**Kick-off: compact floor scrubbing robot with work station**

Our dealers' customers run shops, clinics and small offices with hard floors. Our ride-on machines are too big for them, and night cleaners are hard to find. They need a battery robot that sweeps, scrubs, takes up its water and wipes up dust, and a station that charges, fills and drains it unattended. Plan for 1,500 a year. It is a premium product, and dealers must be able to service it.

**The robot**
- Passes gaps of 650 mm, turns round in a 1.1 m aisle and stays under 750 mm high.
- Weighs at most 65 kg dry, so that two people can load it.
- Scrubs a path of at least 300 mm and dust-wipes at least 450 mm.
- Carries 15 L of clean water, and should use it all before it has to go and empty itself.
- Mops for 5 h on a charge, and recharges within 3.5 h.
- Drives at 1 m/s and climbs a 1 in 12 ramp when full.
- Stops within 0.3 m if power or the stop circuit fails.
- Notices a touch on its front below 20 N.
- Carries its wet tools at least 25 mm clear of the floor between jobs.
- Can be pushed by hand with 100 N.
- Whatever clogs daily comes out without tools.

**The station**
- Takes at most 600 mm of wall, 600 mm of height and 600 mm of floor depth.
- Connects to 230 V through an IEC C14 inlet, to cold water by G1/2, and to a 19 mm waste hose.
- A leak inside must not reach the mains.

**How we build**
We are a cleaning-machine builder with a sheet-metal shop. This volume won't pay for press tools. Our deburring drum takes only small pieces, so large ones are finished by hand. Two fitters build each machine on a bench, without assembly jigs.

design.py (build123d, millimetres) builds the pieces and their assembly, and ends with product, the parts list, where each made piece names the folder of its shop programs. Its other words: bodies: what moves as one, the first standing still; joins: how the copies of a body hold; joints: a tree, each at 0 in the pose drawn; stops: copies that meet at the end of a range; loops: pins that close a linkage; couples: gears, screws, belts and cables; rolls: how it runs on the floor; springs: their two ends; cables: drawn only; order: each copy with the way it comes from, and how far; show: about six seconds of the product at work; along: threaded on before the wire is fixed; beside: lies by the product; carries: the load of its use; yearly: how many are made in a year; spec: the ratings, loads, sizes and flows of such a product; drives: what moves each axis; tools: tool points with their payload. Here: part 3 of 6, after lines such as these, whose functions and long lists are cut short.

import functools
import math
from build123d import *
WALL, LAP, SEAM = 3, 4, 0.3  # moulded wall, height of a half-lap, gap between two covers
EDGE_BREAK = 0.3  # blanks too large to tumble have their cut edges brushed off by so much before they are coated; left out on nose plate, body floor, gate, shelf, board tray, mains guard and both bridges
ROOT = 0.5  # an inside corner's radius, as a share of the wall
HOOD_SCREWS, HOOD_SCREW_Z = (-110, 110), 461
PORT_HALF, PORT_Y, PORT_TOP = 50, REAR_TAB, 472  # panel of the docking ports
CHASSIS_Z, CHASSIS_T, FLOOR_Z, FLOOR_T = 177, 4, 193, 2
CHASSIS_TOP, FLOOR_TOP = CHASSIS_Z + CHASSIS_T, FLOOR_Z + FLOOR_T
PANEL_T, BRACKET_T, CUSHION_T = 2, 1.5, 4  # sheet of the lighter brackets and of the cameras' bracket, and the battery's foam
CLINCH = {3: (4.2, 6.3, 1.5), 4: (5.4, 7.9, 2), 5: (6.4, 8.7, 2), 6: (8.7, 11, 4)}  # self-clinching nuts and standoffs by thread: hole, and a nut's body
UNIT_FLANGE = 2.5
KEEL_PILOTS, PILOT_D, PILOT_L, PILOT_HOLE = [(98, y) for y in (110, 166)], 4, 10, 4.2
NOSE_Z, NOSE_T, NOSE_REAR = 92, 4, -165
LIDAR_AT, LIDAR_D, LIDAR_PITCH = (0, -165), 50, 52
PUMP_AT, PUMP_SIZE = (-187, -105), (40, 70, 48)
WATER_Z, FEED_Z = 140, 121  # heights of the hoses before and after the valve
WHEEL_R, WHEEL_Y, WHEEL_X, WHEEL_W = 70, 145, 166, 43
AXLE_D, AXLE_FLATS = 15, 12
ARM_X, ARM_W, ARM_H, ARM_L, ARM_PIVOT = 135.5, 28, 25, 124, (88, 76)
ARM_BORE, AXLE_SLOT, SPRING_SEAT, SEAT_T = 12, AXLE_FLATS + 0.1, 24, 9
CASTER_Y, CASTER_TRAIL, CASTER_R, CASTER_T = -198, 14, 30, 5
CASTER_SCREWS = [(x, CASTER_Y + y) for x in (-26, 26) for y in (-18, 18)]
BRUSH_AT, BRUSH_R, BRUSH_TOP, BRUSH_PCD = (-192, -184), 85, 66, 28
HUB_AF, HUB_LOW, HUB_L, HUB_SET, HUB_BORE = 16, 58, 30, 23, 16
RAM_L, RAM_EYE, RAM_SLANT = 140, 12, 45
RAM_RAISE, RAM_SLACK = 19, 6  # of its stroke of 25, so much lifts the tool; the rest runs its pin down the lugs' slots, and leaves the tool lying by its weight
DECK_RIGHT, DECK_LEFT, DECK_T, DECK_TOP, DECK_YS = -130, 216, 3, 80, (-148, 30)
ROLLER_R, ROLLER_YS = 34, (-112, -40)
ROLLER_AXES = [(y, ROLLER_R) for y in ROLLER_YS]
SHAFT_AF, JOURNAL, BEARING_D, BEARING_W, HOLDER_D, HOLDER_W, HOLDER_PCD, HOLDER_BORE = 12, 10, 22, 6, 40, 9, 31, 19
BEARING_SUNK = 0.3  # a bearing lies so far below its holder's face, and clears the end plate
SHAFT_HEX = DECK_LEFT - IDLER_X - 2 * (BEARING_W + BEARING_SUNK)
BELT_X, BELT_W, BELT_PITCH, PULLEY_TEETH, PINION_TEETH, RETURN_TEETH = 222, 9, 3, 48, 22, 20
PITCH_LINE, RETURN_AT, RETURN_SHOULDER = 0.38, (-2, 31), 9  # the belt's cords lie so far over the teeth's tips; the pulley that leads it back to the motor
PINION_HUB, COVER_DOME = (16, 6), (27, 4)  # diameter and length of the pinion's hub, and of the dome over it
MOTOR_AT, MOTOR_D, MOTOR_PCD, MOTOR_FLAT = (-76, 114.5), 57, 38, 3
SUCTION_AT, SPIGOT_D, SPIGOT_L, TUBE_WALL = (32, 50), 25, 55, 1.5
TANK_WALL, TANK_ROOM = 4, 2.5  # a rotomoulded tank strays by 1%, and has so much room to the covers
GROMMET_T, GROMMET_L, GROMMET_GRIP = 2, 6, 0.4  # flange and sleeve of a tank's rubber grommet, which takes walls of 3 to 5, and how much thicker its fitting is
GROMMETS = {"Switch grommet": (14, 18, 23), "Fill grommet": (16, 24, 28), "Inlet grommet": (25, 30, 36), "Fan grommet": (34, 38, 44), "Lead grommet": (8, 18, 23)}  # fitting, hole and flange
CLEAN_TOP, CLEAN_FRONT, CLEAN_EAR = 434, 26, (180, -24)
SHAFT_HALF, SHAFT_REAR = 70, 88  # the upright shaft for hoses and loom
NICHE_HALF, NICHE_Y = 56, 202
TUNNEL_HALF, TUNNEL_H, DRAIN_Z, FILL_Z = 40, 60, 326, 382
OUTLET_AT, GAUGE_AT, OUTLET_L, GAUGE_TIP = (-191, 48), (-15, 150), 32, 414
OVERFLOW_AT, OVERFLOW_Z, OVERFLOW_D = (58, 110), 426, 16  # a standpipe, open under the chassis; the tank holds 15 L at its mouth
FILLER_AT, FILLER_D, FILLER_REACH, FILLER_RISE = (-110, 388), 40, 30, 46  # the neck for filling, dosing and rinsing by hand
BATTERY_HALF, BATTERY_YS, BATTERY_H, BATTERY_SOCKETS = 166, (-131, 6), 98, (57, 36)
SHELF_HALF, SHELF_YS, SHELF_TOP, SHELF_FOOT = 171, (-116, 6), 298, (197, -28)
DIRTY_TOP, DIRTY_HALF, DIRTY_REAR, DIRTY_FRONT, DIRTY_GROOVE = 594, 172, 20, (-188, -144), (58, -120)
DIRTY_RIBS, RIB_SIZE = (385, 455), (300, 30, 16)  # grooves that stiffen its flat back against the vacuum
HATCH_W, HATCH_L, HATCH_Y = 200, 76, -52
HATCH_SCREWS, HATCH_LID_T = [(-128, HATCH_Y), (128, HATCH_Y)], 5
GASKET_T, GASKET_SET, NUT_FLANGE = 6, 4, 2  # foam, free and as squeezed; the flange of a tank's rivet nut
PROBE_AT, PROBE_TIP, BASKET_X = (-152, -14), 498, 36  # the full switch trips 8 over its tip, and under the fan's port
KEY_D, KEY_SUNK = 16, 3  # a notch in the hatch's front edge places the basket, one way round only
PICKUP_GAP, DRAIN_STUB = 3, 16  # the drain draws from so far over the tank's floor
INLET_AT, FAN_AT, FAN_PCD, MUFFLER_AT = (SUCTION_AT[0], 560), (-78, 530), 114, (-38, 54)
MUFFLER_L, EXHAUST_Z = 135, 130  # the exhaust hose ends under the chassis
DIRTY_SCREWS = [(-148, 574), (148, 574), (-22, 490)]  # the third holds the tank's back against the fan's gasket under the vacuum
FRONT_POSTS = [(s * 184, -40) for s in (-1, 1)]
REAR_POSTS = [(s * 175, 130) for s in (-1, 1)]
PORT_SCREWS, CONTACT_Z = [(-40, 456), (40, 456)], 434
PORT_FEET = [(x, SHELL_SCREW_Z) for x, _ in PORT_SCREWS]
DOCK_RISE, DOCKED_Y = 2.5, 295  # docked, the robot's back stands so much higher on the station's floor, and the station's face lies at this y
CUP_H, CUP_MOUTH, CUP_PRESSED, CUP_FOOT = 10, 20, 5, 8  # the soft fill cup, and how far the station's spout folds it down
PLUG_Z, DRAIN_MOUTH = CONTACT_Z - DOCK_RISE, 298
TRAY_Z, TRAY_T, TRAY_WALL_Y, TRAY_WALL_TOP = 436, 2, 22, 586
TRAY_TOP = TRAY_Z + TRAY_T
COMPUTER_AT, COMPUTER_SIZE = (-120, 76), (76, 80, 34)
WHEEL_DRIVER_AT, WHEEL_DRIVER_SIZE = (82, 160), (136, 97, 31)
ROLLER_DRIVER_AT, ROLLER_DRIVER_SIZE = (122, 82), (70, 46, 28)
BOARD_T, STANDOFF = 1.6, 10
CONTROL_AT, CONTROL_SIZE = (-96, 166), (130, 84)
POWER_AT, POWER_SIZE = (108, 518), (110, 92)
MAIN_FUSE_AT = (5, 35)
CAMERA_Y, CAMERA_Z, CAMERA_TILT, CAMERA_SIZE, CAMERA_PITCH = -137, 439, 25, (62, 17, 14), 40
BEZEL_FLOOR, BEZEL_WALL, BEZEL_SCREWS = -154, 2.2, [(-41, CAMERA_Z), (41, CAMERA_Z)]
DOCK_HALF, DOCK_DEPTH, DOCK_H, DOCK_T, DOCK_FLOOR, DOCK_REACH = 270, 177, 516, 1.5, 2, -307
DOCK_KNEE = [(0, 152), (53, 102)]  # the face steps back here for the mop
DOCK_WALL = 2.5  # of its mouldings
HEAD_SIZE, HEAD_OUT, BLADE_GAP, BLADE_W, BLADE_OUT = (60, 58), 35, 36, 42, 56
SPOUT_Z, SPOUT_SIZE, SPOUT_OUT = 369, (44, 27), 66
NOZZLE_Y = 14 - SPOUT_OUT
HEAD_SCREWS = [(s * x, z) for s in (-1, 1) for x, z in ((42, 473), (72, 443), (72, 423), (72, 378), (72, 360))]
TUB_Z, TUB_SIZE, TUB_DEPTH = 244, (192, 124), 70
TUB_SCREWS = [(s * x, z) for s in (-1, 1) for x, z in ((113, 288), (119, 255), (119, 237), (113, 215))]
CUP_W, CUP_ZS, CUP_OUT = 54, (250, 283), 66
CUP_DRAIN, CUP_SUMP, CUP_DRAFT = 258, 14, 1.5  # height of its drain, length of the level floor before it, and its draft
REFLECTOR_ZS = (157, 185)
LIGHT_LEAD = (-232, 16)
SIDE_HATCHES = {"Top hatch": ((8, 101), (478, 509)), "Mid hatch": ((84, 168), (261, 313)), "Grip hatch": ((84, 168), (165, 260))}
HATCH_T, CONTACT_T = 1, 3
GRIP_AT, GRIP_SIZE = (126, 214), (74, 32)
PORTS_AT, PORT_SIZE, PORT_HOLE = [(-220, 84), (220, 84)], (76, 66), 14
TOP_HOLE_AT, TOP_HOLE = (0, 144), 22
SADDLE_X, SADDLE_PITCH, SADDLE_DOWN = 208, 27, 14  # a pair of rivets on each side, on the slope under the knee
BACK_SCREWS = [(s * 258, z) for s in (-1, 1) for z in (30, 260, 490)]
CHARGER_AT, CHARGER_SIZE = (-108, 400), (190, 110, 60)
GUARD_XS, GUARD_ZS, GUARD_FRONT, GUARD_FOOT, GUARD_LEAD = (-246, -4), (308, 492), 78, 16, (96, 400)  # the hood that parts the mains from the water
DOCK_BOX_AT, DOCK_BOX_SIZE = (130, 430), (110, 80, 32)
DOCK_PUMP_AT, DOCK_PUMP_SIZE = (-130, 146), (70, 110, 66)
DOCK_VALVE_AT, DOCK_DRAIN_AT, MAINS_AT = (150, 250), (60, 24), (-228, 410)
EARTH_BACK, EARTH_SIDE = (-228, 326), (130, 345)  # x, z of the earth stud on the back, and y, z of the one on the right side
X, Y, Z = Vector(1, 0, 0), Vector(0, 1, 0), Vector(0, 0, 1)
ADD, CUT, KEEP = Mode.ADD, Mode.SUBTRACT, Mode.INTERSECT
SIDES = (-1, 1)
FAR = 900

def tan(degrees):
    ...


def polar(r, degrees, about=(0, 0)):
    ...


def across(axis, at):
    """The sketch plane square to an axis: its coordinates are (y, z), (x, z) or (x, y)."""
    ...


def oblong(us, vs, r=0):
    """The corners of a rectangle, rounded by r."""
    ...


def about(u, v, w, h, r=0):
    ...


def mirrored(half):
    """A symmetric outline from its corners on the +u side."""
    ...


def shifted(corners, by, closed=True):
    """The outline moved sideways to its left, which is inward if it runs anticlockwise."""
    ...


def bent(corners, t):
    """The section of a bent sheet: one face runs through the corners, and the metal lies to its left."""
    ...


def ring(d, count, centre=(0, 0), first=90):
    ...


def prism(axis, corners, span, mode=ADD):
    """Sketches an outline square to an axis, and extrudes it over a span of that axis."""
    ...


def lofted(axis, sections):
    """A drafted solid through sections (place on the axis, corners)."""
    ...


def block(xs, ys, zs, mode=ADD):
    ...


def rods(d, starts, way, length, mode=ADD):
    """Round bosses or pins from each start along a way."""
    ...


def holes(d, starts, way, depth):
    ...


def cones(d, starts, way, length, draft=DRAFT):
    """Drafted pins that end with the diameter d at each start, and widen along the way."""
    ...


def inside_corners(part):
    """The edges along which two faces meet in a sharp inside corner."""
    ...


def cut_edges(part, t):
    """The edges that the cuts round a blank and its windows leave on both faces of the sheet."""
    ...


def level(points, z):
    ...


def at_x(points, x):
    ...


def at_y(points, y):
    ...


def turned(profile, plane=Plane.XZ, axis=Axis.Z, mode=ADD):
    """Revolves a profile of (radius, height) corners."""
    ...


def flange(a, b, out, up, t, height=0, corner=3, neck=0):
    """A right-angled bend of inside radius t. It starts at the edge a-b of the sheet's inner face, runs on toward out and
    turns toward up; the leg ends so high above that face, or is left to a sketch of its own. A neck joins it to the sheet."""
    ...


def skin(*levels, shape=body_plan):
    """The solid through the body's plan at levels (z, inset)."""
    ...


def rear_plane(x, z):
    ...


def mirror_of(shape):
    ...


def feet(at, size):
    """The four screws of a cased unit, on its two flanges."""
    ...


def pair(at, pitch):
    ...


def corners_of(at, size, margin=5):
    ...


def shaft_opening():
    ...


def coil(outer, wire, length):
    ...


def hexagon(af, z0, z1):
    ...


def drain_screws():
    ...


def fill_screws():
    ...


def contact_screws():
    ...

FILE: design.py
def make_port_panel():
    """It comes off to the rear with valve and contacts, once the apron is off."""
    t = PANEL_T
    with BuildPart() as p:
        prism("y", oblong((-PORT_HALF, PORT_HALF), (FLOOR_TOP, PORT_TOP), 4), (PORT_Y, PORT_Y + t))
        through = lambda d, points: holes(d, at_y(points, PORT_Y), Y, t)
        prism("y", oblong((-9, 9), (DRAIN_MOUTH - 2, DRAIN_Z + 9), 4), (PORT_Y, PORT_Y + t), CUT)
        through(18, [(0, PLUG_Z + 18)])
        prism("y", oblong((-9, 9), (FILL_SEAL[2] - CUP_H - CUP_FOOT, FILL_Z + 9), 1), (PORT_Y, PORT_Y + t), CUT)
        through(4.5, PORT_SCREWS + PORT_FEET + drain_screws() + fill_screws() + contact_screws())
    return p.part


def tray_units():
    return feet(COMPUTER_AT, COMPUTER_SIZE) + feet(WHEEL_DRIVER_AT, WHEEL_DRIVER_SIZE) + feet(ROLLER_DRIVER_AT, ROLLER_DRIVER_SIZE)


def fan_screws():
    return ring(FAN_PCD, 3, FAN_AT, 0)


def make_board_tray():
    t, start, rear, half = TRAY_T, TRAY_WALL_Y + 2 * TRAY_T, PORT_Y - 2 * TRAY_T - 2, 168
    with BuildPart() as p:
        prism("z", mirrored([(half, start), (half, start + 2), (DIRTY_HALF + 3, start + 2, 1), (DIRTY_HALF + 3, -52, 3), (198, -52, 4), (198, 60), (192, rear, 45)]), (TRAY_Z, TRAY_TOP))
        flange((-half, start, TRAY_TOP), (half, start, TRAY_TOP), -Y, Z, t, TRAY_WALL_TOP - TRAY_TOP, 8)
        for x, z in PORT_SCREWS + [(x, HOOD_SCREW_Z) for x in HOOD_SCREWS]:
            flange((x - 9, rear + 2, TRAY_TOP), (x + 9, rear + 2, TRAY_TOP), Y, Z, t, z + 8 - TRAY_TOP, neck=2)
            holes(CLINCH[4][0], [(x, PORT_Y, z)], -Y, t)
        down = lambda d, points: holes(d, level(points, TRAY_Z), Z, t)
        prism("z", shaft_opening(), (TRAY_Z, TRAY_TOP), CUT)
        down(6.6, FRONT_POSTS + REAR_POSTS)
        down(26, [GAUGE_AT])
        down(CLINCH[3][0], corners_of(CONTROL_AT, CONTROL_SIZE) + tray_units())
        back = lambda d, points: holes(d, at_y(points, TRAY_WALL_Y), Y, t)
        back(58, [FAN_AT])
        back(39, [INLET_AT])
        back(6.6, DIRTY_SCREWS)
        back(CLINCH[3][0], corners_of(POWER_AT, POWER_SIZE))
        back(4, fan_screws())
    return p.part


def camera_planes():
    """The bracket's faces behind the level camera, and behind the one that looks down."""
    lean = Vector(0, *polar(1, 90 + CAMERA_TILT))
    return [Plane((0, CAMERA_Y, CAMERA_Z), x_dir=X, z_dir=-Y), Plane(Vector(0, CAMERA_Y, CAMERA_Z + 26) + lean * 13, x_dir=X, z_dir=X.cross(lean))]


def camera_screws(plane, z=0):
    return [plane.from_local_coords((s * CAMERA_PITCH / 2, 0, z)) for s in SIDES]


def make_camera_bracket():
    t, tip = BRACKET_T, camera_planes()[1].from_local_coords((0, 10, 0))
    with BuildPart() as p:
        prism("x", bent([(tip.Y, tip.Z), (CAMERA_Y, CAMERA_Z + 26, t), (CAMERA_Y, CAMERA_Z - 10)], t), (-48, 48))
        holes(3.4, at_y(BEZEL_SCREWS, CAMERA_Y), Y, t)
        for plane in camera_planes():
            holes(3.4, camera_screws(plane), -plane.z_dir, t)
    return p.part


def board(size, pegs=()):
    with BuildPart() as p:
        prism("z", about(0, 0, *size, 3), (0, BOARD_T))
        holes(3.2, level(corners_of((0, 0), size), 0), Z, BOARD_T)
        for at in pegs:
            holes(2.4, [(*at, 0)], Z, BOARD_T)
    return p.part


def make_control_board():
    return board(CONTROL_SIZE)


def make_power_board():
    return board(POWER_SIZE, [MAIN_FUSE_AT])


# ================================================================ tanks
def clean_solid(inset):
    """The clean tank's outside, or with an inset its inside. Its sides and rear corners are the dark band of the body."""
    i, (ear_x, ear_y), face = inset, CLEAN_EAR, WALL + TANK_ROOM + inset
    with BuildPart() as p:
        add(skin((FLOOR_TOP + i, 22 + i), (214 + i * 0.4, 21 + i), (232 + i * 0.4, face), (CLEAN_TOP - 16 - i * 0.2, face), (CLEAN_TOP - i, face + 5 - i * 0.25)))
        prism("z", shifted(mirrored([(SHAFT_HALF, SHAFT_REAR, 8), (SHAFT_HALF, CLEAN_FRONT, 8), (ear_x, CLEAN_FRONT, 6), (ear_x, ear_y, 8), (260, ear_y), (260, 260), (NICHE_HALF, 260), (NICHE_HALF, NICHE_Y, 6)]), i), (100, 500), KEEP)
        ends, upright = p.faces().sort_by(Axis.Z), p.edges().filter_by(lambda e: abs((e % 0.5).Z) > 0.3)
        ears = upright.filter_by(lambda e: abs(e.center().Y - ear_y - i) < 0.01 and abs(e.center().X) > ear_x + 16)
        niche = upright.filter_by(lambda e: abs(abs(e.center().X) - NICHE_HALF - i) < 0.01 and e.center().Y > NICHE_Y + 7)
        fillet(ends[0].edges() + ends[-1].edges() + ears + niche, 6 - i)
        prism("y", about(0, DRAIN_Z, 2 * (TUNNEL_HALF + i), TUNNEL_H + 2 * i, 10 + i), (0, 300), CUT)
    return p.part


def filler_plane():
    return rear_plane(*FILLER_AT).offset(-WALL - TANK_ROOM)


def clean_tank_holes():
    """Start, way in and diameter of each hole that is drilled after moulding."""
    return ([((*OUTLET_AT, FLOOR_TOP), Z, 10), ((*OVERFLOW_AT, FLOOR_TOP), Z, OVERFLOW_D), ((*GAUGE_AT, CLEAN_TOP), -Z, GROMMETS["Switch grommet"][1]),
             ((0, NICHE_Y, FILL_Z), -Y, GROMMETS["Fill grommet"][1]), (filler_plane().origin, -filler_plane().z_dir, FILLER_D)] + [((*at, CLEAN_TOP), -Z, 9) for at in REAR_POSTS])


def make_clean_tank():
    with BuildPart() as p:
        add(clean_solid(0))
        add(clean_solid(TANK_WALL), mode=CUT)
        for start, way, d in clean_tank_holes():
            holes(d, [start], way, TANK_WALL + 1)
    return p.part


def dirty_solid(inset):
    i, (groove_x, groove_y) = inset, DIRTY_GROOVE
    plans = [shifted(mirrored([(groove_x, groove_y, 8), (groove_x, front, 10), (DIRTY_HALF, front, 72), (DIRTY_HALF, DIRTY_REAR, 12)]), i) for front in DIRTY_FRONT]
    with BuildPart() as p:
        add(lofted("z", [(SHELF_TOP + i, plans[0]), (DIRTY_TOP - i, plans[1])]))
        ends = p.faces().sort_by(Axis.Z)
        fillet(ends[0].edges() + ends[-1].edges(), 7 - i)
        long, wide, deep = RIB_SIZE
        for z in DIRTY_RIBS:
            add(lofted("y", [(y, about(0, z, long + 2 * (i - e), wide + 2 * (i - e), wide / 2 - 1 + i - e)) for y, e in ((DIRTY_REAR - i, 0), (DIRTY_REAR - deep - i, 2))]), mode=CUT)
        ribs = p.edges().filter_by(lambda e: abs(e.center().X) < long / 2 + 6 and any(abs(e.center().Z - z) < wide for z in DIRTY_RIBS))
        fillet(ribs.filter_by(lambda e: abs(e.center().Y - DIRTY_REAR + i) < 0.01), 6 - i)
        fillet(p.edges().filter_by(lambda e: abs(e.center().Y - DIRTY_REAR + deep + i) < 0.01 and abs(e.center().X) < long / 2 + 6 and DIRTY_RIBS[0] - wide < e.center().Z < DIRTY_RIBS[1] + wide), 3 + i)
    return p.part


def dirty_tank_holes():
    rear = [((0, DRAIN_Z), 30), (INLET_AT, GROMMETS["Inlet grommet"][1]), (FAN_AT, GROMMETS["Fan grommet"][1])] + [(at, 9) for at in DIRTY_SCREWS]
    return [((x, DIRTY_REAR, z), -Y, d) for (x, z), d in rear] + [((*at, DIRTY_TOP), -Z, d) for at, d in [(PROBE_AT, GROMMETS["Switch grommet"][1])] + [(at, 9) for at in HATCH_SCREWS]]


def hatch(more=0):
    return about(0, HATCH_Y, HATCH_W + 2 * more, HATCH_L + 2 * more, 10 + more)


def key_centre():
    return BASKET_X, HATCH_Y - HATCH_L / 2 + KEY_SUNK


def make_dirty_tank():
    with BuildPart() as p:
        add(dirty_solid(0))
        add(dirty_solid(TANK_WALL), mode=CUT)
        prism("z", hatch(), (DIRTY_TOP - TANK_WALL - 1, DIRTY_TOP), CUT)
        holes(KEY_D, level([key_centre()], DIRTY_TOP), -Z, TANK_WALL + 1)
        for start, way, d in dirty_tank_holes():
            holes(d, [start], way, TANK_WALL + 1)
    return p.part


def make_hatch_gasket():
    with BuildPart() as p:
        prism("z", hatch(16), (0, GASKET_T))
        prism("z", hatch(8), (0, GASKET_T), CUT)
    return p.part


def make_hatch_lid():  # z = 0 lies on the gasket
    with BuildPart() as p:
        prism("z", about(0, HATCH_Y, HATCH_W + 78, HATCH_L + 36, 24), (0, HATCH_LID_T))
        holes(7, level(HATCH_SCREWS, 0), Z, HATCH_LID_T)  # a retaining washer keeps each knob in its hole, and the lid is lifted by the two
    return p.part


def basket_solid(inset):
    return lofted("z", [(z, about(BASKET_X, HATCH_Y, 116 - 2 * inset - e, HATCH_L - 2 - 2 * inset - e, 10 - inset)) for z, e in ((DIRTY_TOP - 80 + inset, 4), (DIRTY_TOP + 1.8 + inset, 0))])


def basket_window():
    x, z = INLET_AT
    return [(x - 19, DIRTY_TOP + 4), (x - 17, z - 18, 6), (x + 17, z - 18, 6), (x + 19, DIRTY_TOP + 4)]


def make_dirt_basket():  # it hangs in the hatch, and strains what the suction hose brings
    with BuildPart() as p:
        add(basket_solid(0))
        prism("z", about(BASKET_X, HATCH_Y, 116, HATCH_L + 12, 10), (DIRTY_TOP, DIRTY_TOP + 1.8))
        for side in SIDES:  # its key
            add(lofted("z", [(z, about(BASKET_X + side * 3, HATCH_Y - HATCH_L / 2 - 0.5, 1.4 - e, 6 - e)) for z, e in ((DIRTY_TOP, 0), (DIRTY_TOP - 12, 0.25))]))
        add(basket_solid(1.8), mode=CUT)
        prism("y", basket_window(), (HATCH_Y + 20, 20), CUT)
        for k in range(-6, 7):
            prism("z", about(BASKET_X + 7 * k, HATCH_Y, 2.5, 50, 1.2), (DIRTY_TOP - 81, DIRTY_TOP - 77), CUT)
    return p.part


def make_fan_gasket():  # it is squeezed between fan and tank, through the tray's wall
    return coil(56, 7.5, GASKET_T)


# ================================================================ station
def dock_side(rear):
    """The cabinet's outline from the side, from the top's rear edge round to the floor tray."""
    knee, ankle = DOCK_KNEE
    return [(rear, DOCK_H), (0, DOCK_H, 4 + DOCK_T), (*knee, 4 + DOCK_T), (*ankle, 4), (ankle[0], DOCK_FLOOR)]


def saddle_plane(side):
    """On the outside of the slope under the knee."""
    knee, ankle = (Vector(side * SADDLE_X, *corner) for corner in DOCK_KNEE)
    down = (ankle - knee).normalized()
    return Plane(knee + down * SADDLE_DOWN, x_dir=X, z_dir=down.cross(X))


def saddle_rivets():
    return [(plane.from_local_coords((u * SADDLE_PITCH / 2, 0, 0)), plane.z_dir) for plane in map(saddle_plane, SIDES) for u in SIDES]


def make_dock_floor(brushed=True):
    with BuildPart() as p:
        prism("z", mirrored([(DOCK_HALF, DOCK_REACH, 55), (DOCK_HALF, DOCK_DEPTH, 1)]), (0, DOCK_FLOOR))
        if brushed:
            chamfer(cut_edges(p.part, DOCK_FLOOR), EDGE_BREAK)
    return p.part


def make_dock_face(brushed=True):
    t, half = DOCK_T, DOCK_HALF - DOCK_T
    with BuildPart() as p:
        prism("x", bent(dock_side(DOCK_DEPTH - t), t), (-half, half))
        front = lambda corners: prism("y", corners, (-1, t + 1), CUT)
        front(about(0, CONTACT_Z, HEAD_SIZE[0] + 5, HEAD_SIZE[1] + 5, 18))
        front(about(0, SPOUT_Z, SPOUT_SIZE[0] + 7, SPOUT_SIZE[1] + 7, 5))
        front([(x, TUB_Z + z, 2) for x, z in mirrored([(43, -57), (43, -39), (90, -39), (90, 44), (43, 44), (43, 54)])])
        holes(3.4, at_y(HEAD_SCREWS + TUB_SCREWS, 0), Y, t)
        holes(TOP_HOLE, [(*TOP_HOLE_AT, DOCK_H)], -Z, t)
        for point, out in saddle_rivets():
            holes(3.1, [point], -out, t)
        holes(5, [(*LIGHT_LEAD, DOCK_H)], -Z, t)
        for at in PORTS_AT:
            prism("z", about(*at, PORT_SIZE[0] - 16, PORT_SIZE[1] - 16, 4), (DOCK_H - t, DOCK_H), CUT)
        if brushed:
            chamfer(cut_edges(p.part, t), EDGE_BREAK)
    return p.part


def hatch_rivets(name):
    (a, b), (low, top) = SIDE_HATCHES[name]
    return [(a + 6, top - 7), (b - 6, low + 7)] if name == "Grip hatch" else [(a + 6, low + 7), (b - 6, top - 7)]


def make_left_dock_side(brushed=True):
    t, rear = DOCK_T, DOCK_DEPTH - 3 * DOCK_T
    span = (DOCK_HALF - t, DOCK_HALF)
    with BuildPart() as p:
        prism("x", dock_side(rear) + [(rear, DOCK_FLOOR)], span)
        flange((span[0], rear, DOCK_FLOOR + 0.5), (span[0], rear, DOCK_H - t - 0.5), Y, -X, t, 20)
        holes(CLINCH[3][0], [(x, DOCK_DEPTH - t, z) for x, z in BACK_SCREWS if x > 0], -Y, t)
        for name, ((a, b), (low, top)) in SIDE_HATCHES.items():
            prism("x", oblong((a + 11, b - 11), (low + 5, top - 5), 3) if name != "Grip hatch" else oblong((a + 5, b - 5), (low + 14, top - 14), 3), span, CUT)
            holes(3.1, at_x(hatch_rivets(name), span[0]), X, t)
        if brushed:
            chamfer(cut_edges(p.part, t), EDGE_BREAK)
    return p.part


def make_right_dock_side(brushed=True):
    with BuildPart() as p:
        add(mirror_of(make_left_dock_side(brushed)))
        holes(4, at_x([EARTH_SIDE], -DOCK_HALF), X, DOCK_T)
    return p.part


def side_hatch(name):
    with BuildPart() as p:
        prism("x", oblong(*SIDE_HATCHES[name], 3), (0, HATCH_T))
        holes(3.1, at_x(hatch_rivets(name), 0), X, HATCH_T)
        if name == "Grip hatch":
            prism("x", about(*GRIP_AT, GRIP_SIZE[0] - 6, GRIP_SIZE[1] - 6, GRIP_SIZE[1] / 2 - 3.1), (0, HATCH_T), CUT)
    return p.part


def make_top_hatch():
    return side_hatch("Top hatch")


def make_mid_hatch():
    return side_hatch("Mid hatch")


def make_grip_hatch():
    return side_hatch("Grip hatch")


def make_port_cover():
    with BuildPart() as p:
        prism("z", about(0, 0, *PORT_SIZE, 5), (0, HATCH_T))
        holes(PORT_HOLE, [(0, 0, 0)], Z, HATCH_T)
    return p.part


def make_reflector(brushed=True):
    with BuildPart() as p:
        prism("y", oblong((-DOCK_HALF + 5, DOCK_HALF - 5), REFLECTOR_ZS, 2), (-PANEL_T, 0))
        if brushed:
            chamfer(cut_edges(p.part, PANEL_T), EDGE_BREAK)
    return p.part


def dock_units():
    return [spot for at, size in ((CHARGER_AT, CHARGER_SIZE), (DOCK_BOX_AT, DOCK_BOX_SIZE), (DOCK_PUMP_AT, DOCK_PUMP_SIZE)) for spot in corners_of(at, size, 12)]

def make_dock_back(brushed=True):
    t = DOCK_T
    span = (DOCK_DEPTH - t, DOCK_DEPTH)
    with BuildPart() as p:
        prism("y", oblong((-DOCK_HALF, DOCK_HALF), (DOCK_FLOOR + 0.5, DOCK_H), 2), span)
        through = lambda d, points: holes(d, at_y(points, span[0]), Y, t)
        through(3.4, BACK_SCREWS)
        through(4.5, dock_units() + pair([DOCK_VALVE_AT], 38))
        through(4, [EARTH_BACK])
        through(22, [DOCK_VALVE_AT])  # G1/2 water inlet
        through(22.4, [DOCK_DRAIN_AT])
        prism("y", about(*MAINS_AT, 28, 48, 1), span, CUT)  # IEC C14 inlet with switch and fuse
        for k in range(12):
            for z in (CHARGER_AT[1] - 75, CHARGER_AT[1] + 75):
                prism("y", about(CHARGER_AT[0] - 66 + 12 * k, z, 4, 26, 1.9), span, CUT)
        if brushed:
            chamfer(cut_edges(p.part, t), EDGE_BREAK)
    return p.part


def make_mains_guard():
    """It is open only toward the cabinet's dry side wall, and breathes through the back's vents"""
    t, (a, b), (low, top), front, rear = DOCK_T, GUARD_XS, GUARD_ZS, GUARD_FRONT, DOCK_DEPTH - DOCK_T
    end = b - 2 * t
    with BuildPart() as p:
        block((a, end - 1), (front - t, front), (low + t, top - t))
        for z, way in ((low, -Z), (top, Z)):
            flange((a, front, z - way.Z * t), (end - 1, front, z - way.Z * t), way, Y, t)
            block((a, end - 1), (front + t, rear - 2 * t), (z, z + way.Z * t))
            flange((a, rear - 2 * t, z + way.Z * t), (end - 1, rear - 2 * t, z + way.Z * t), Y, way, t, GUARD_FOOT - t)
        flange((end, front, low + t), (end, front, top - t), X, Y, t, rear - front - 0.5, neck=1)
        holes(GROMMETS["Lead grommet"][1], at_x([GUARD_LEAD], b), -X, t)
    return p.part


def head_solids(inset):
    """The contact block and the fill spout."""
    return [lofted("y", [(y, about(0, z, w - 2 * inset + e, h - 2 * inset + e, r - inset)) for y, e in ((DOCK_T + DOCK_WALL + inset, out * 2 * tan(1)), (-out + inset, 0))])
            for z, (w, h), out, r in ((CONTACT_Z, HEAD_SIZE, HEAD_OUT, 16), (SPOUT_Z, SPOUT_SIZE, SPOUT_OUT, 5))]


def screw_bosses(points):
    """Bosses behind a flange that lies on the inside of the station's face."""
    add(cones(6.2, at_y(points, DOCK_T + 10), -Y, 9, 1))
    add(cones(2.2, at_y(points, DOCK_T + 11), -Y, 12, 0.5), mode=CUT)


def make_dock_head(drilled=True):
    with BuildPart() as p:
        prism("y", oblong((-80, 80), (SPOUT_Z - 24, CONTACT_Z + 47), 6), (DOCK_T, DOCK_T + DOCK_WALL))
        add(head_solids(0))
        add(head_solids(DOCK_WALL), mode=CUT)
        fillet(inside_corners(p.part), ROOT * DOCK_WALL)
        screw_bosses(HEAD_SCREWS)
        for s in SIDES:
            prism("y", about(0, CONTACT_Z + s * BLADE_GAP / 2, BLADE_W - 5.6, CONTACT_T + 0.3), (-HEAD_OUT - 1, -HEAD_OUT + 3), CUT)
        prism("y", about(0, CONTACT_Z, 17, 8, 3.9), (-HEAD_OUT - 1, -HEAD_OUT + 3), CUT)
        if drilled:
            holes(10, [(0, NOZZLE_Y, SPOUT_Z)], -Z, 20)
    return p.part


def make_charge_blade():
    """z = 0 is its underside, and y = 0 the shoulder that takes the robot's push into the block's face."""
    half, tip = BLADE_W / 2, HEAD_OUT - BLADE_OUT
    with BuildPart() as p:
        prism("z", mirrored([(half, tip, 3), (half, 0), (half - 3, 0), (half - 3, 8, 1), (6, 8, 2), (6, 20, 4)]), (0, CONTACT_T))
        holes(4.5, [(0, 14, 0)], Z, CONTACT_T)  # for the lead's ring terminal
    return p.part


def tub_solid(inset):
    w, h = TUB_SIZE[0] + 5 - 2 * inset, TUB_SIZE[1] + 5 - 2 * inset
    return lofted("y", [(y, about(0, TUB_Z, w - e, h - e, 16 - inset)) for y, e in ((DOCK_T - inset, 0), (TUB_DEPTH + DOCK_WALL - inset, 6))])


def make_dock_tub():
    with BuildPart() as p:
        prism("y", about(0, TUB_Z, 254, TUB_SIZE[1] + 18, 6), (DOCK_T, DOCK_T + DOCK_WALL))
        add(tub_solid(0))
        add(tub_solid(DOCK_WALL), mode=CUT)
        fillet(inside_corners(p.part), ROOT * DOCK_WALL)
        fillet(p.faces().sort_by(Axis.Y)[-1].edges(), (1 + ROOT) * DOCK_WALL)
        screw_bosses(TUB_SCREWS)
        holes(16, [(0, TUB_DEPTH, CUP_DRAIN)], Y, 3)
    return p.part


def cup_solid(inset):
    """About the middle of its drain, on the outside of its rear wall. Hung on that drafted wall it dips forward;
    its floor rises by twice as much, and so falls toward the drain."""
    i, long = inset, TUB_DEPTH + CUP_OUT
    low, top = (z + s * long * tan(CUP_DRAFT) - CUP_DRAIN + i for s, z in zip(SIDES, CUP_ZS))
    with BuildPart() as p:
        add(lofted("z", [(z, mirrored([(CUP_W / 2 - i + e, i - long - e, 11 - i), (CUP_W / 2 - i + e, e - i, 4 - i)])) for z, e in ((z, z * tan(CUP_DRAFT)) for z in (low - 1, top))]))
        prism("x", [(5, low), (-CUP_SUMP, low, 50), (-CUP_SUMP - long, low + long * tan(2 * CUP_DRAFT)), (-CUP_SUMP - long, low - 2), (5, low - 2)], (-CUP_W, CUP_W), CUT)
    return p.part


def cup_wall():
    return Vector(0, *polar(1, -CUP_DRAFT))


def make_drain_cup(drilled=True):
    with BuildPart() as p:
        add(cup_solid(0))
        add(cup_solid(DOCK_WALL), mode=CUT)
        fillet(inside_corners(p.part), ROOT * DOCK_WALL)
        if drilled:
            holes(16, [cup_wall()], -cup_wall(), 5)
    return p.part


# ================================================================ bought parts
def male(d, pitch, start, end):
    return {"male": True, "d": d, "pitch": pitch, "from": list(start), "to": list(end)}


def female(d, pitch, start, end):
    return {**male(d, pitch, start, end), "male": False}


def round_part(profile):
    with BuildPart() as p:
        turned(profile)
    return p.part


def button_screw(d, length):
    head, high = {3: (5.7, 1.65), 4: (7.6, 2.2), 5: (9.5, 2.75), 6: (10.5, 3.3)}[d]
    with BuildPart() as p:
        turned([(0, -length), (d * 0.38, -length), (d / 2, -length + d * 0.12), (d / 2, 0), (head / 2, 0), (head / 2, high * 0.4), (head * 0.22, high), (0, high)])
        with BuildSketch(across("z", high)) as socket:
            RegularPolygon({3: 2, 4: 2.5, 5: 3, 6: 4}[d] / 2, 6, major_radius=False)
        extrude(socket.sketch, amount=-high * 0.6, mode=CUT)
    return p.part


def cap_screw(d, length, head=None, high=None, shoulder=None):
    """A socket cap screw; with a shoulder (diameter, length), a shoulder screw."""
    head, high, (seat, long) = head or 10, high or d, shoulder or (d, 0)
    collar = [(d / 2, -long), (seat / 2, -long), (seat / 2, 0)] if shoulder else [(d / 2, 0)]
    with BuildPart() as p:
        turned([(0, -length - long), (d * 0.4, -length - long), (d / 2, -length - long + d * 0.1), *collar, (head / 2, 0), (head / 2, high * 0.9), (head * 0.45, high), (0, high)])
        with BuildSketch(across("z", high)) as socket:
            RegularPolygon({3: 2, 5: 3, 6: 4 if shoulder else 5, 8: 5}[d] / 2, 6, major_radius=False)
        extrude(socket.sketch, amount=-high * 0.55, mode=CUT)
    return p.part


def tapping_screw(d, length):
    head, high = {2.9: (5.5, 2.4), 3.5: (6.6, 2.9)}[d]
    return round_part([(0, -length), (d * 0.1, -length), (d / 2, -length + d * 0.8), (d / 2, 0), (head / 2, 0), (head / 2, high * 0.58), (head * 0.33, high), (0, high)])


def sunk_screw(d, length):
    head = {3: 6.7}[d] / 2
    with BuildPart() as p:
        turned([(0, -length), (d * 0.4, -length), (d / 2, -length + d * 0.1), (d / 2, d / 2 - head), (head, 0), (0, 0)])
        with BuildSketch() as socket:
            RegularPolygon(1, 6, major_radius=False)
        extrude(socket.sketch, amount=-1.1, mode=CUT)
    return p.part


# Captive thumb screws: thread, length, length of the neck that turns freely in the tapped panel, and the knob's diameter and height.
KNOBS = {"Idler knob": (5, 10, 4.5, 20, 20), "Tray knob": (4, 9, 3.5, 16, 20), "Hatch knob": (6, 16, 8, 17, 11)}
BRUSH_KNOB = (6, 12, 3, 20, 20)  # the same sizes of the side brush's thumb screw, which isn't captive


def thumb_screw(d, length, neck, knob, high):
    core = d * 0.38
    return round_part([(0, -length), (d / 2, -length), (d / 2, -neck), (core, -neck), (core, 0), (d * 0.9, 0), (d * 0.9, high * 0.4), (knob / 2, high * 0.5), (knob / 2, high, 1), (0, high)])


def pin(d, low, top):
    return round_part([(0, low), (d * 0.4, low), (d / 2, low + d * 0.1), (d / 2, top - d * 0.1), (d * 0.4, top), (0, top)])


def nut(d, af, high):
    with BuildPart() as p:
        hexagon(af, 0, high)
        holes(d, [(0, 0, 0)], Z, high)
    return p.part


def lock_nut(d):
    af, metal, high, collar = {4: (7, 3.2, 5, 6.4), 5: (8, 4.7, 6.2, 7.2), 6: (10, 5.2, 7, 9), 8: (13, 6.8, 9.2, 11.6)}[d]
    with BuildPart() as p:
        hexagon(af, 0, metal)
        rods(collar, [(0, 0, metal)], Z, high - metal)
        holes(d, [(0, 0, 0)], Z, high)
    return p.part


def clinch_nut(d):
    hole, outer, high = CLINCH[d]
    return round_part([(d / 2, -0.9), (hole / 2, -0.9), (hole / 2, 0), (outer / 2, 0), (outer / 2, high), (d / 2, high)])


def make_pilot_pin():  # the sheet flows into the knurl and the undercut under its head, which are left out
    r = PILOT_D / 2
    return round_part([(0, -0.5), (r + 1, -0.5), (r + 1, 0), (r, 0), (r, PILOT_L - 2), (r - 0.6, PILOT_L), (0, PILOT_L)])


def rivet(d, grip):
    """As set."""
    with BuildPart() as p:
        rods(d, [(0, 0, 0)], -Z, grip)
        for z, way in ((0, 1), (-grip, -1)):
            turned([(0, z), (d * 0.88, z), (d * 0.72, z + way * d * 0.33), (d * 0.4, z + way * d * 0.53), (0, z + way * d * 0.6)])
    return p.part


def blanking_plug(hole, t):
    r = hole / 2
    return round_part([(0, -t - 3), (r - 0.5, -t - 3), (r + 0.6, -t - 0.1), (r, -t - 0.1), (r, 0), (r + 1.5, 0), (r + 1, 0.8), (0, 0.8)])


def make_saddle():
    """Its strap lies behind the station's face."""
    with BuildPart() as p:
        prism("z", about(0, 0, SADDLE_PITCH + 10, 10, 3), (-DOCK_T - 1, -DOCK_T))
        block((-7, 7), (-5, 5), (-DOCK_T - 6, -DOCK_T - 1))
        block((-6, 6), (-5, 5), (-DOCK_T - 5, -DOCK_T), CUT)
        holes(3.1, level(pair([(0, 0)], SADDLE_PITCH), 0), -Z, 5)
    return p.part


def edge_trim(t):
    """A strip round the shaft's opening in a sheet that stands on z = 0."""
    with BuildPart() as p:
        prism("z", shifted(shaft_opening(), -2.5), (-0.8, t + 0.8))
        prism("z", shifted(shaft_opening(), -3), (0, t), CUT)
        prism("z", shaft_opening(), (0, t))
        prism("z", shifted(shaft_opening(), 0.8), (-1, t + 1), CUT)
    return p.part


def bush(bore, length, collar):
    """A flanged polymer bush: the collar stands on z = 0, the sleeve points to -z."""
    r = bore / 2 + 0.03
    return round_part([(r, -length), (bore / 2 + 1, -length), (bore / 2 + 1, 0), (collar / 2, 0), (collar / 2, 1), (r, 1)])


def sleeve(bore, outer, length):
    return round_part([(bore / 2, 0), (outer / 2, 0), (outer / 2, length), (bore / 2, length)])


def spring_seat():
    r = SPRING_SEAT / 2 + 0.25
    return round_part([(0, 0), (r, 0), (r, SEAT_T), (8.7, SEAT_T), (7, SEAT_T + 7), (0, SEAT_T + 7)])


def rivet_nut():
    """As set: its sleeve has bulged behind the tank's wall."""
    return round_part([(0, -14), (4.5, -14), (4.5, -TANK_WALL - 2), (6, -TANK_WALL - 1.5), (6, -TANK_WALL), (4.5, -TANK_WALL), (4.5, 0), (6.5, 0), (6.5, NUT_FLANGE), (3, NUT_FLANGE), (3, -12), (0, -12)])


def sockets(size, count, edge):
    """A row of keyed sockets on top of a case, along one edge."""
    w, l, h = size
    return [(edge * (w / 2 - 8), (l - 12) * (k / (count - 1) - 0.5), h + 5) for k in range(count)]


def base_threads(size):
    return level(corners_of((0, 0), size, 12), 0)


def cased(size, fins=0, count=0, edge=-1, flanged=True):
    """A unit in a case that stands on z = 0, with a screw flange on each side or threads in its base."""
    w, l, h = size
    with BuildPart() as p:
        prism("z", about(0, 0, w, l, 3), (0, h))
        if flanged:
            prism("z", about(0, 0, w + 16, l - 4, 2), (0, UNIT_FLANGE))
            holes(3.4, level(feet((0, 0), size), 0), Z, UNIT_FLANGE)
        else:
            holes(4, base_threads(size), Z, 8)
        for k in range(fins):
            block((edge * (w / 2 - 16), -edge * w), [(k - fins / 2) * 8 + 2 + v for v in (0, 4)], (h - 5, h), CUT)
        for x, y, z in sockets(size, count, edge):
            block((x - 5, x + 5), (y - 4, y + 4), (h, z))
    return p.part


def tails(starts, way, d=6, length=12):
    rods(d, starts, way, length)
    holes(d - 2, [Vector(s) + way * length for s in starts], -way, length)


def make_hub_stator():
    """z runs outward along the axle, from the tyre's inner face."""
    inner = ARM_X - ARM_W / 2 - WHEEL_X
    with BuildPart() as p:
        rods(AXLE_D, [(0, 0, inner)], Z, WHEEL_W - 5 - inner)
        for s in SIDES:
            block((s * AXLE_FLATS / 2, s * AXLE_D), (-AXLE_D, AXLE_D), (inner, inner + ARM_W + 0.5), CUT)
        rods(96, [(0, 0, 8)], Z, WHEEL_W - 16)
        holes(8, [(0, 0, inner)], Z, -inner + 8)
    return p.part


def make_hub_wheel():
    w, r = WHEEL_W, AXLE_D / 2 + 0.05
    with BuildPart() as p:
        turned([(r, 1), (54, 1), (55, 0), (WHEEL_R, 0, 8), (WHEEL_R, w, 8), (55, w), (54, w - 1), (0, w - 1), (0, w - 4.9), (r, w - 4.9), (r, w - 7.5), (48.5, w - 7.5), (48.5, 7.5), (r, 7.5)])
        rods(8, level(ring(96, 6, first=8), w - 1), Z, 3.5)
    return p.part


def make_hub_cap():
    return round_part([(0, 0), (40, 0), (38, 13, 4), (0, 15)])


def make_caster_plate():
    """About the swivel axis, under the nose plate."""
    with BuildPart() as p:
        prism("z", about(0, 0, 66, 50, 6), (-CASTER_T, 0))
        turned([(0, -4), (18, -4), (18, -9), (6, -9), (6, -15), (9, -15), (9, -18), (0, -18)])
        holes(5, [(x, y - CASTER_Y, 0) for x, y in CASTER_SCREWS], -Z, CASTER_T)
    return p.part


def make_caster_fork():
    axle = CASTER_R - NOSE_Z
    with BuildPart() as p:
        prism("z", about(0, 0, 50, 34, 5), (-14.9, -9.05))
        holes(12.1, [(0, 0, -20)], Z, 20)
        for s in SIDES:
            prism("x", [(-12, -12), (-CASTER_TRAIL - 8, axle - 8, 7), (-CASTER_TRAIL + 8, axle - 8, 7), (12, -30), (12, -12)], (s * 22.5, s * 25))
        rods(8, [(-25, -CASTER_TRAIL, axle)], X, 50)
        rods(12, [(-30, -CASTER_TRAIL, axle), (25, -CASTER_TRAIL, axle)], X, 5)
    return p.part


def make_caster_wheels():
    half = [(4.05, 22.3), (10, 22.3), (10, 20), (CASTER_R, 20, 7), (CASTER_R, 2, 7), (12, 2)]
    return round_part(half + [(c[0], -c[1], *c[2:]) for c in half[::-1]])


def make_brush_motor():
    """The face of its gearbox is z = 0."""
    with BuildPart() as p:
        turned([(3.05, -3), (6, -3), (6, 0), (18.5, 0), (18.5, 26), (17, 26), (17, 70, 2), (0, 70), (0, 12.1), (5.1, 12.1), (5.1, 7.9), (3.05, 7.9)])
        holes(3, level(ring(BRUSH_PCD, 4, first=45), 0), Z, 7)
    return p.part


def make_brush_shaft():
    with BuildPart() as p:
        turned([(0, -21), (2.98, -21), (2.98, 8), (5, 8), (5, 12), (0, 12)])
        block((-4, 4), (2.5, 4), (-21, -6), CUT)
    return p.part


def make_side_brush():
    with BuildPart() as p:
        turned([(3.3, HUB_LOW - 3), (38, HUB_LOW - 3), (BRUSH_R - 12, 0), (BRUSH_R, 0), (42, BRUSH_TOP), (3.3, BRUSH_TOP)])
        with BuildPart(mode=CUT):
            hexagon(HUB_AF + 0.2, HUB_LOW, BRUSH_TOP)
    return p.part


def make_ram_case():
    """The rear eye is on the x axis, and the rod runs out along z."""
    with BuildPart() as p:
        prism("x", [(-7, -7, 6.9), (7, -7, 6.9), (7, 18), (-7, 18)], (-RAM_EYE / 2 + 0.2, RAM_EYE / 2 - 0.2))
        prism("z", oblong((-37, 11), (-11, 11), 10), (18, 38))
        rods(18, [(0, 0, 38)], Z, 58)
        rods(22, [(-25, 0, 38)], Z, 48)
        holes(10.1, [(0, 0, 40)], Z, 60)
        holes(6.08, [(-10, 0, 0)], X, 20)
    return p.part


def make_ram_rod():
    with BuildPart() as p:
        rods(10, [(0, 0, 41 + RAM_RAISE)], Z, RAM_L - 46 - RAM_RAISE)
        rods(13, [(-RAM_EYE / 2 + 0.2, 0, RAM_L)], X, RAM_EYE - 0.4)
        holes(6.08, [(-10, 0, RAM_L)], X, 20)
    return p.part


def make_roller_motor():
    """Its face is z = 0, and its shaft points to +z."""
    with BuildPart() as p:
        turned([(4.05, 2), (9.5, 2), (9.5, 0), (MOTOR_D / 2, 0), (MOTOR_D / 2, -80, 3), (0, -80), (0, -66.1), (13.5, -66.1), (13.5, -11.9), (4.05, -11.9)])
        holes(4, level(ring(MOTOR_PCD, 4, first=45), 0), -Z, 8)
    return p.part


def make_roller_rotor():
    end = BELT_X + BELT_W + 2 + PINION_HUB[1] - DECK_LEFT
    with BuildPart() as p:
        turned([(0, -66), (13, -66), (13, -12), (4, -12), (4, end), (0, end)])
        block((-4, 4), (-5, -MOTOR_FLAT), (4, end), CUT)
    return p.part


def pitch_radius(teeth):
    return teeth * BELT_PITCH / math.pi / 2


def tip_radius(teeth):
    return pitch_radius(teeth) - PITCH_LINE


def make_roller_pulley():
    with BuildPart() as p:
        add(sleeve(JOURNAL + 0.03, 2 * tip_radius(PULLEY_TEETH), BELT_W + 1))
        holes(4, [(0, 0, 5)], Y, 30)
    return p.part


PINION_SET = BELT_W + 2 + PINION_HUB[1] / 2


def make_motor_pulley():
    """Its flanges keep the belt in line, and its set screw sits in the hub beside them."""
    r, w, (hub, long) = tip_radius(PINION_TEETH), BELT_W + 1, PINION_HUB
    with BuildPart() as p:
        turned([(4.01, -1), (r + 2, -1), (r + 2, 0), (r, 0), (r, w), (r + 2, w), (r + 2, w + 1), (hub / 2, w + 1), (hub / 2, w + 1 + long), (4.01, w + 1 + long)])
        holes(3, [(0, 0, PINION_SET)], -Y, hub)
    return p.part


def make_return_pulley():
    """Its pin's head is sunk in it; z = 0 lies where the other pulleys start."""
    r, w, foot = tip_radius(RETURN_TEETH), BELT_W + 1, DECK_LEFT + DECK_T - BELT_X
    floor = foot + RETURN_SHOULDER - 0.2
    return round_part([(3.03, foot + 0.2), (5, foot + 0.2), (5, 0), (r, 0), (r, w), (5.3, w), (5.3, floor), (3.03, floor)])


def belt_path(more=0):
    """The belt's pitch line, moved outward. It passes the rear roller's pulley with its back, so that the rollers turn toward each other."""
    wheels = [(Vector(*at), turn * pitch_radius(teeth) + more)
              for at, teeth, turn in ((ROLLER_AXES[0], PULLEY_TEETH, 1), (ROLLER_AXES[1], PULLEY_TEETH, -1), (RETURN_AT, RETURN_TEETH, 1), (MOTOR_AT, PINION_TEETH, 1))]
    angles, edges = [], []
    for (a, ra), (b, rb) in zip(wheels, wheels[1:] + wheels[:1]):
        run = b - a
        angles.append(math.degrees(math.atan2(run.Y, run.X) - math.acos((ra - rb) / run.length)))
    on = lambda centre, r, angle: centre + Vector(*polar(r, angle))
    for k, (wheel, after) in enumerate(zip(wheels, wheels[1:] + wheels[:1])):
        start, end, turn = angles[k - 1], angles[k], math.copysign(1, wheel[1])
        wrap = turn * ((turn * (end - start)) % 360)
        edges += [Edge.make_three_point_arc(*[on(*wheel, start + wrap * share) for share in (0, 0.5, 1)]), Edge.make_line(on(*wheel, end), on(*after, end))]
    return Wire(edges)


def make_belt():  # its teeth are left out
    with BuildPart() as p:
        with BuildSketch(across("x", BELT_X + 0.5)):
            add(Face(belt_path(PITCH_LINE)))
            add(Face(belt_path(-PITCH_LINE)), mode=CUT)
        extrude(amount=BELT_W, dir=X)
    return p.part


def make_roller_brush():
    """Fleece on a core with a hexagonal bore; z = 0 is that of its shaft. By the side brush only the core's collar laps the bearing holder."""
    recess, end = HOLDER_W - BEARING_W - BEARING_SUNK + 0.5, BEARING_W + BEARING_SUNK - 2
    with BuildPart() as p:
        turned([(0, recess), (22, recess), (22, 0), (24, 0), (24, recess), (ROLLER_R, recess, 3), (ROLLER_R, SHAFT_HEX + end, 2),
                (22, SHAFT_HEX + end), (22, SHAFT_HEX - recess), (0, SHAFT_HEX - recess)])
        with BuildPart(mode=CUT):
            hexagon(SHAFT_AF + 0.1, 0, SHAFT_HEX)
    return p.part


def make_lidar():
    """Its flange lies under the chassis, at z = 0."""
    with BuildPart() as p:
        prism("z", about(0, 0, LIDAR_PITCH + 9, LIDAR_PITCH + 9, 4), (-3, 0))
        turned([(0, -22), (27, -22, 2), (27, -3), (LIDAR_D / 2, -3), (LIDAR_D / 2, FLOOR_Z - CHASSIS_Z - 0.8, 1), (0, FLOOR_Z - CHASSIS_Z - 0.8)])
        holes(3.4, level(corners_of((0, 0), (LIDAR_PITCH, LIDAR_PITCH), 0), 0), -Z, 3)
    return p.part


def small_sensor(pitch, slot=0):
    with BuildPart() as p:
        prism("z", about(0, 0, pitch + 7, 10, 2), (0, 3))
        block((-7, 7), (-5, 5), (3, 14))
        holes(3.4, level(pair([(0, 0)], pitch), 0), Z, 3)
        if slot:
            block((-slot / 2, slot / 2), (-6, 6), (2.5, 15), CUT)
    return p.part


def water_unit(size, ports):
    """Pump or valve, hanging under the chassis; ports: x, the end of the case at which it is, and its height."""
    with BuildPart() as p:
        add(cased(size))
        block((-size[0] / 2 + 4, size[0] / 2 - 4), (-FAR, FAR), (0, 2), CUT)
        for x, end, z in ports:
            tails([(x, end * size[1] / 2, CHASSIS_Z - z)], Y * end)
    return p.part


def make_battery():
    with BuildPart() as p:
        prism("z", oblong((-BATTERY_HALF, BATTERY_HALF), (BATTERY_YS[0] - 1.5, BATTERY_YS[1] + 1.5), 6), (0, BATTERY_H))
        fillet(p.faces().sort_by(Axis.Z)[-1].edges(), 3)
        for x in BATTERY_SOCKETS:  # keyed, for the load and for charging
            block((x - 9, x + 9), (BATTERY_YS[1], BATTERY_YS[1] + 8), (BATTERY_H / 2 - 8, BATTERY_H / 2 + 8))
    return p.part


def grommet(name):
    """A top-hat grommet: its flange stands on the wall at z = 0, and its sleeve is squeezed between the hole and the fitting."""
    fitted, hole, rim = GROMMETS[name]
    bore, outer = (fitted - GROMMET_GRIP) / 2, (hole + GROMMET_GRIP) / 2
    return round_part([(bore, -GROMMET_L), (outer - 0.5, -GROMMET_L), (outer, 1 - GROMMET_L), (outer, 0), (rim / 2, 0), (rim / 2, GROMMET_T), (bore, GROMMET_T)])


def fitting(hole, collar, outside, inside, bore=0):
    """A fitting whose collar stands on the wall at z = 0; outside and inside are (diameter, length)."""
    (d, out), (e, into) = outside, inside
    corners = [(0, -into), (e / 2, -into), (e / 2, -6.8), (hole / 2, -6.8), (hole / 2, 0), (collar / 2, 0), (collar / 2, 2), (d / 2, 2), (d / 2, out), (0, out)]
    with BuildPart() as p:
        turned([c for c, before in zip(corners, corners[-1:] + corners) if c != before])
        if bore:
            holes(bore, [(0, 0, out)], -Z, out + into)
    return p.part


STRAINER_TAIL = (PUMP_AT[0] - 11 - OUTLET_AT[0], 26)


def float_switch(long):
    """Its collar stands on its grommet."""
    stem = GROMMETS["Switch grommet"][0]
    return fitting(stem, 21, (12, 8), (stem, long))


def make_strainer():
    """About the end of the tank's outlet, on which it is screwed by hand; its screen is left out"""
    tail = WATER_Z - FLOOR_TOP + OUTLET_L
    with BuildPart() as p:
        turned([(0, tail - 12), (15, tail - 12, 3), (15, 0, 2), (9, 0), (9, 10), (6, 10), (6, 0), (3, 0), (3, -4), (12, -4), (12, tail - 9), (0, tail - 9)])
        rods(6, [(STRAINER_TAIL[0], -11, tail)], -Y, STRAINER_TAIL[1] - 11)
        holes(4, [(STRAINER_TAIL[0], 0, tail)], -Y, STRAINER_TAIL[1])
    return p.part


def elbow(d, bore, corner, ends, r):
    """A bent pipe from one end round a corner to the other."""
    with BuildLine() as path:
        FilletPolyline(ends[0], corner, ends[1], radius=r)
    with BuildSketch(Plane(ends[0], z_dir=Vector(corner) - Vector(ends[0]))) as section:
        Circle(d / 2)
        Circle(bore / 2, mode=CUT)
    sweep(section.sketch, path.line)


def make_suction_elbow():
    """About its seat in the dirty tank's rear wall."""
    reach, d = SUCTION_AT[1] - DIRTY_REAR, GROMMETS["Inlet grommet"][0]
    with BuildPart() as p:
        elbow(d, 21, (0, reach, 0), ((0, GROMMET_T + 2, 0), (0, reach, -55)), 22)
        rods(36, [(0, GROMMET_T, 0)], Y, 2)
        rods(d, [(0, GROMMET_T, 0)], -Y, 32)
        holes(21, [(0, GROMMET_T + 2, 0)], -Y, 34)
    return p.part


def make_filler_neck():
    """About its seat on the clean tank's back, which is z = 0; y points up."""
    with BuildPart() as p:
        elbow(FILLER_D, FILLER_D - 6, (0, 0, FILLER_REACH), ((0, 0, 3), (0, FILLER_RISE, FILLER_REACH)), 24)
        rods(FILLER_D + 10, [(0, 0, 0)], Z, 3)
        rods(FILLER_D, [(0, 0, 0)], -Z, TANK_WALL)
        holes(FILLER_D - 6, [(0, 0, 3)], -Z, TANK_WALL + 3)
    return p.part


def make_filler_cap():
    r = FILLER_D / 2
    return round_part([(0, 0), (r, 0), (r, -11), (r + 3, -11), (r + 3, 3, 1.5), (0, 3)])


def make_drain_pickup():
    """About the inner end of the drain tail. The spout ends lower than the tank's floor, and so the tank empties through this as through a siphon."""
    drop = DRAIN_Z - SHELF_TOP - TANK_WALL - PICKUP_GAP
    with BuildPart() as p:
        rods(33, [(0, 9, 0)], -Y, 39)
        rods(24, [(0, -15, 0)], -Z, drop)
        holes(28, [(0, 9, 0)], -Y, 9)
        holes(21, [(0, 0, 0)], -Y, 27)
        holes(20, [(0, -15, 0)], -Z, drop)
    return p.part


def make_float_valve():
    """About its seat inside the dirty tank. The air comes in through the cage and rises through a seat, on to which the water lifts the ball."""
    (x, y), floor, throat, ball = (-44, -22), -22, 11, 14
    with BuildPart() as p:
        rods(GROMMETS["Fan grommet"][0], [(0, -GROMMET_T, 0)], Y, GROMMET_T + TANK_WALL)
        prism("y", [(-22, -22, 21), (22, -22, 21), (22, 48, 6), (x - 18, 48, 6), (x - 18, floor - 3, 3), (x + 18, floor - 3, 3), (x + 18, 15), (-22, 15)], (2 * y + GROMMET_T, -GROMMET_T))
        holes(28.1, [(0, TANK_WALL, 0)], -Y, 42)
        holes(26, [(0, y, 0)], Z, 45)
        holes(24, [(0, y, 31)], -X, 12 - x)
        holes(22, [(x, y, 31)], -Z, 31 - throat)
        holes(2 * ball + 4, [(x, y, throat)], -Z, throat - floor)
        prism("x", about(y, -6, 10, 26, 2), (x - 19, x + 19), CUT)
        prism("y", about(x, -6, 10, 26, 2), (2 * y, 0), CUT)
        with Locations((x, y, floor + ball - 0.5)):
            Sphere(ball)
    return p.part


FAN_OUTLET = (FAN_AT[0] - MUFFLER_AT[0], -68, MUFFLER_AT[1] - TRAY_WALL_Y - TRAY_T)


def make_fan():
    """About its axis, on the tray's wall; z points away from the tank."""
    (x, _, z), spigot = FAN_OUTLET, 12
    with BuildPart() as p:
        prism("z", [(*corner, 7) for corner in ring(FAN_PCD + 28, 3, first=60)], (0, 3))
        turned([(0, -spigot), (14, -spigot), (14, 0), (50, 0), (50, 42, 6), (35, 42), (35, 85, 4), (0, 85)])
        holes(22, [(0, 0, -spigot)], Z, spigot + z)  # the inlet, through spigot and flange
        rods(24, [FAN_OUTLET], Y, -FAN_OUTLET[1])
        holes(20, [FAN_OUTLET], Y, -FAN_OUTLET[1])
        holes(20, [(x, 0, z)], X, -x)
        holes(4.5, level(ring(FAN_PCD, 3, first=60), 0), Z, 3)
    return p.part


def make_muffler():
    return round_part([(12, 10), (15, 10), (15, 0), (20, 0), (20, 25 - MUFFLER_L, 3), (12.5, 25 - MUFFLER_L), (12.5, -MUFFLER_L), (10, -MUFFLER_L), (10, 0), (12, 0)])


def make_drain_valve():
    """About its flange on the inside of the port panel."""
    with BuildPart() as p:
        prism("y", about(0, 0, 56, 28, 8), (-8, 0))
        rods(28, [(0, -8, 0)], -Y, 82)
        block((10, 36), (-84, -40), (-22, 22))
        rods(25, [(0, -112, 0)], Y, 22)
        holes(20, [(0, -112, 0)], Y, 106)
        holes(12, [(0, -6, 0)], Y, 6)
        elbow(16, 12, (0, 19, 0), ((0, 0, 0), (0, 19, DRAIN_MOUTH - DRAIN_Z)), 14)  # its spout looks down into the station's cup
        holes(4, [(x, 0, 0) for x, _ in drain_screws()], -Y, 8)
    return p.part


FILL_SEAL = (0, DOCKED_Y + NOZZLE_Y, SPOUT_Z - SPOUT_SIZE[1] / 2 - DOCK_RISE + CUP_PRESSED)
FILL_FLANGE = 4
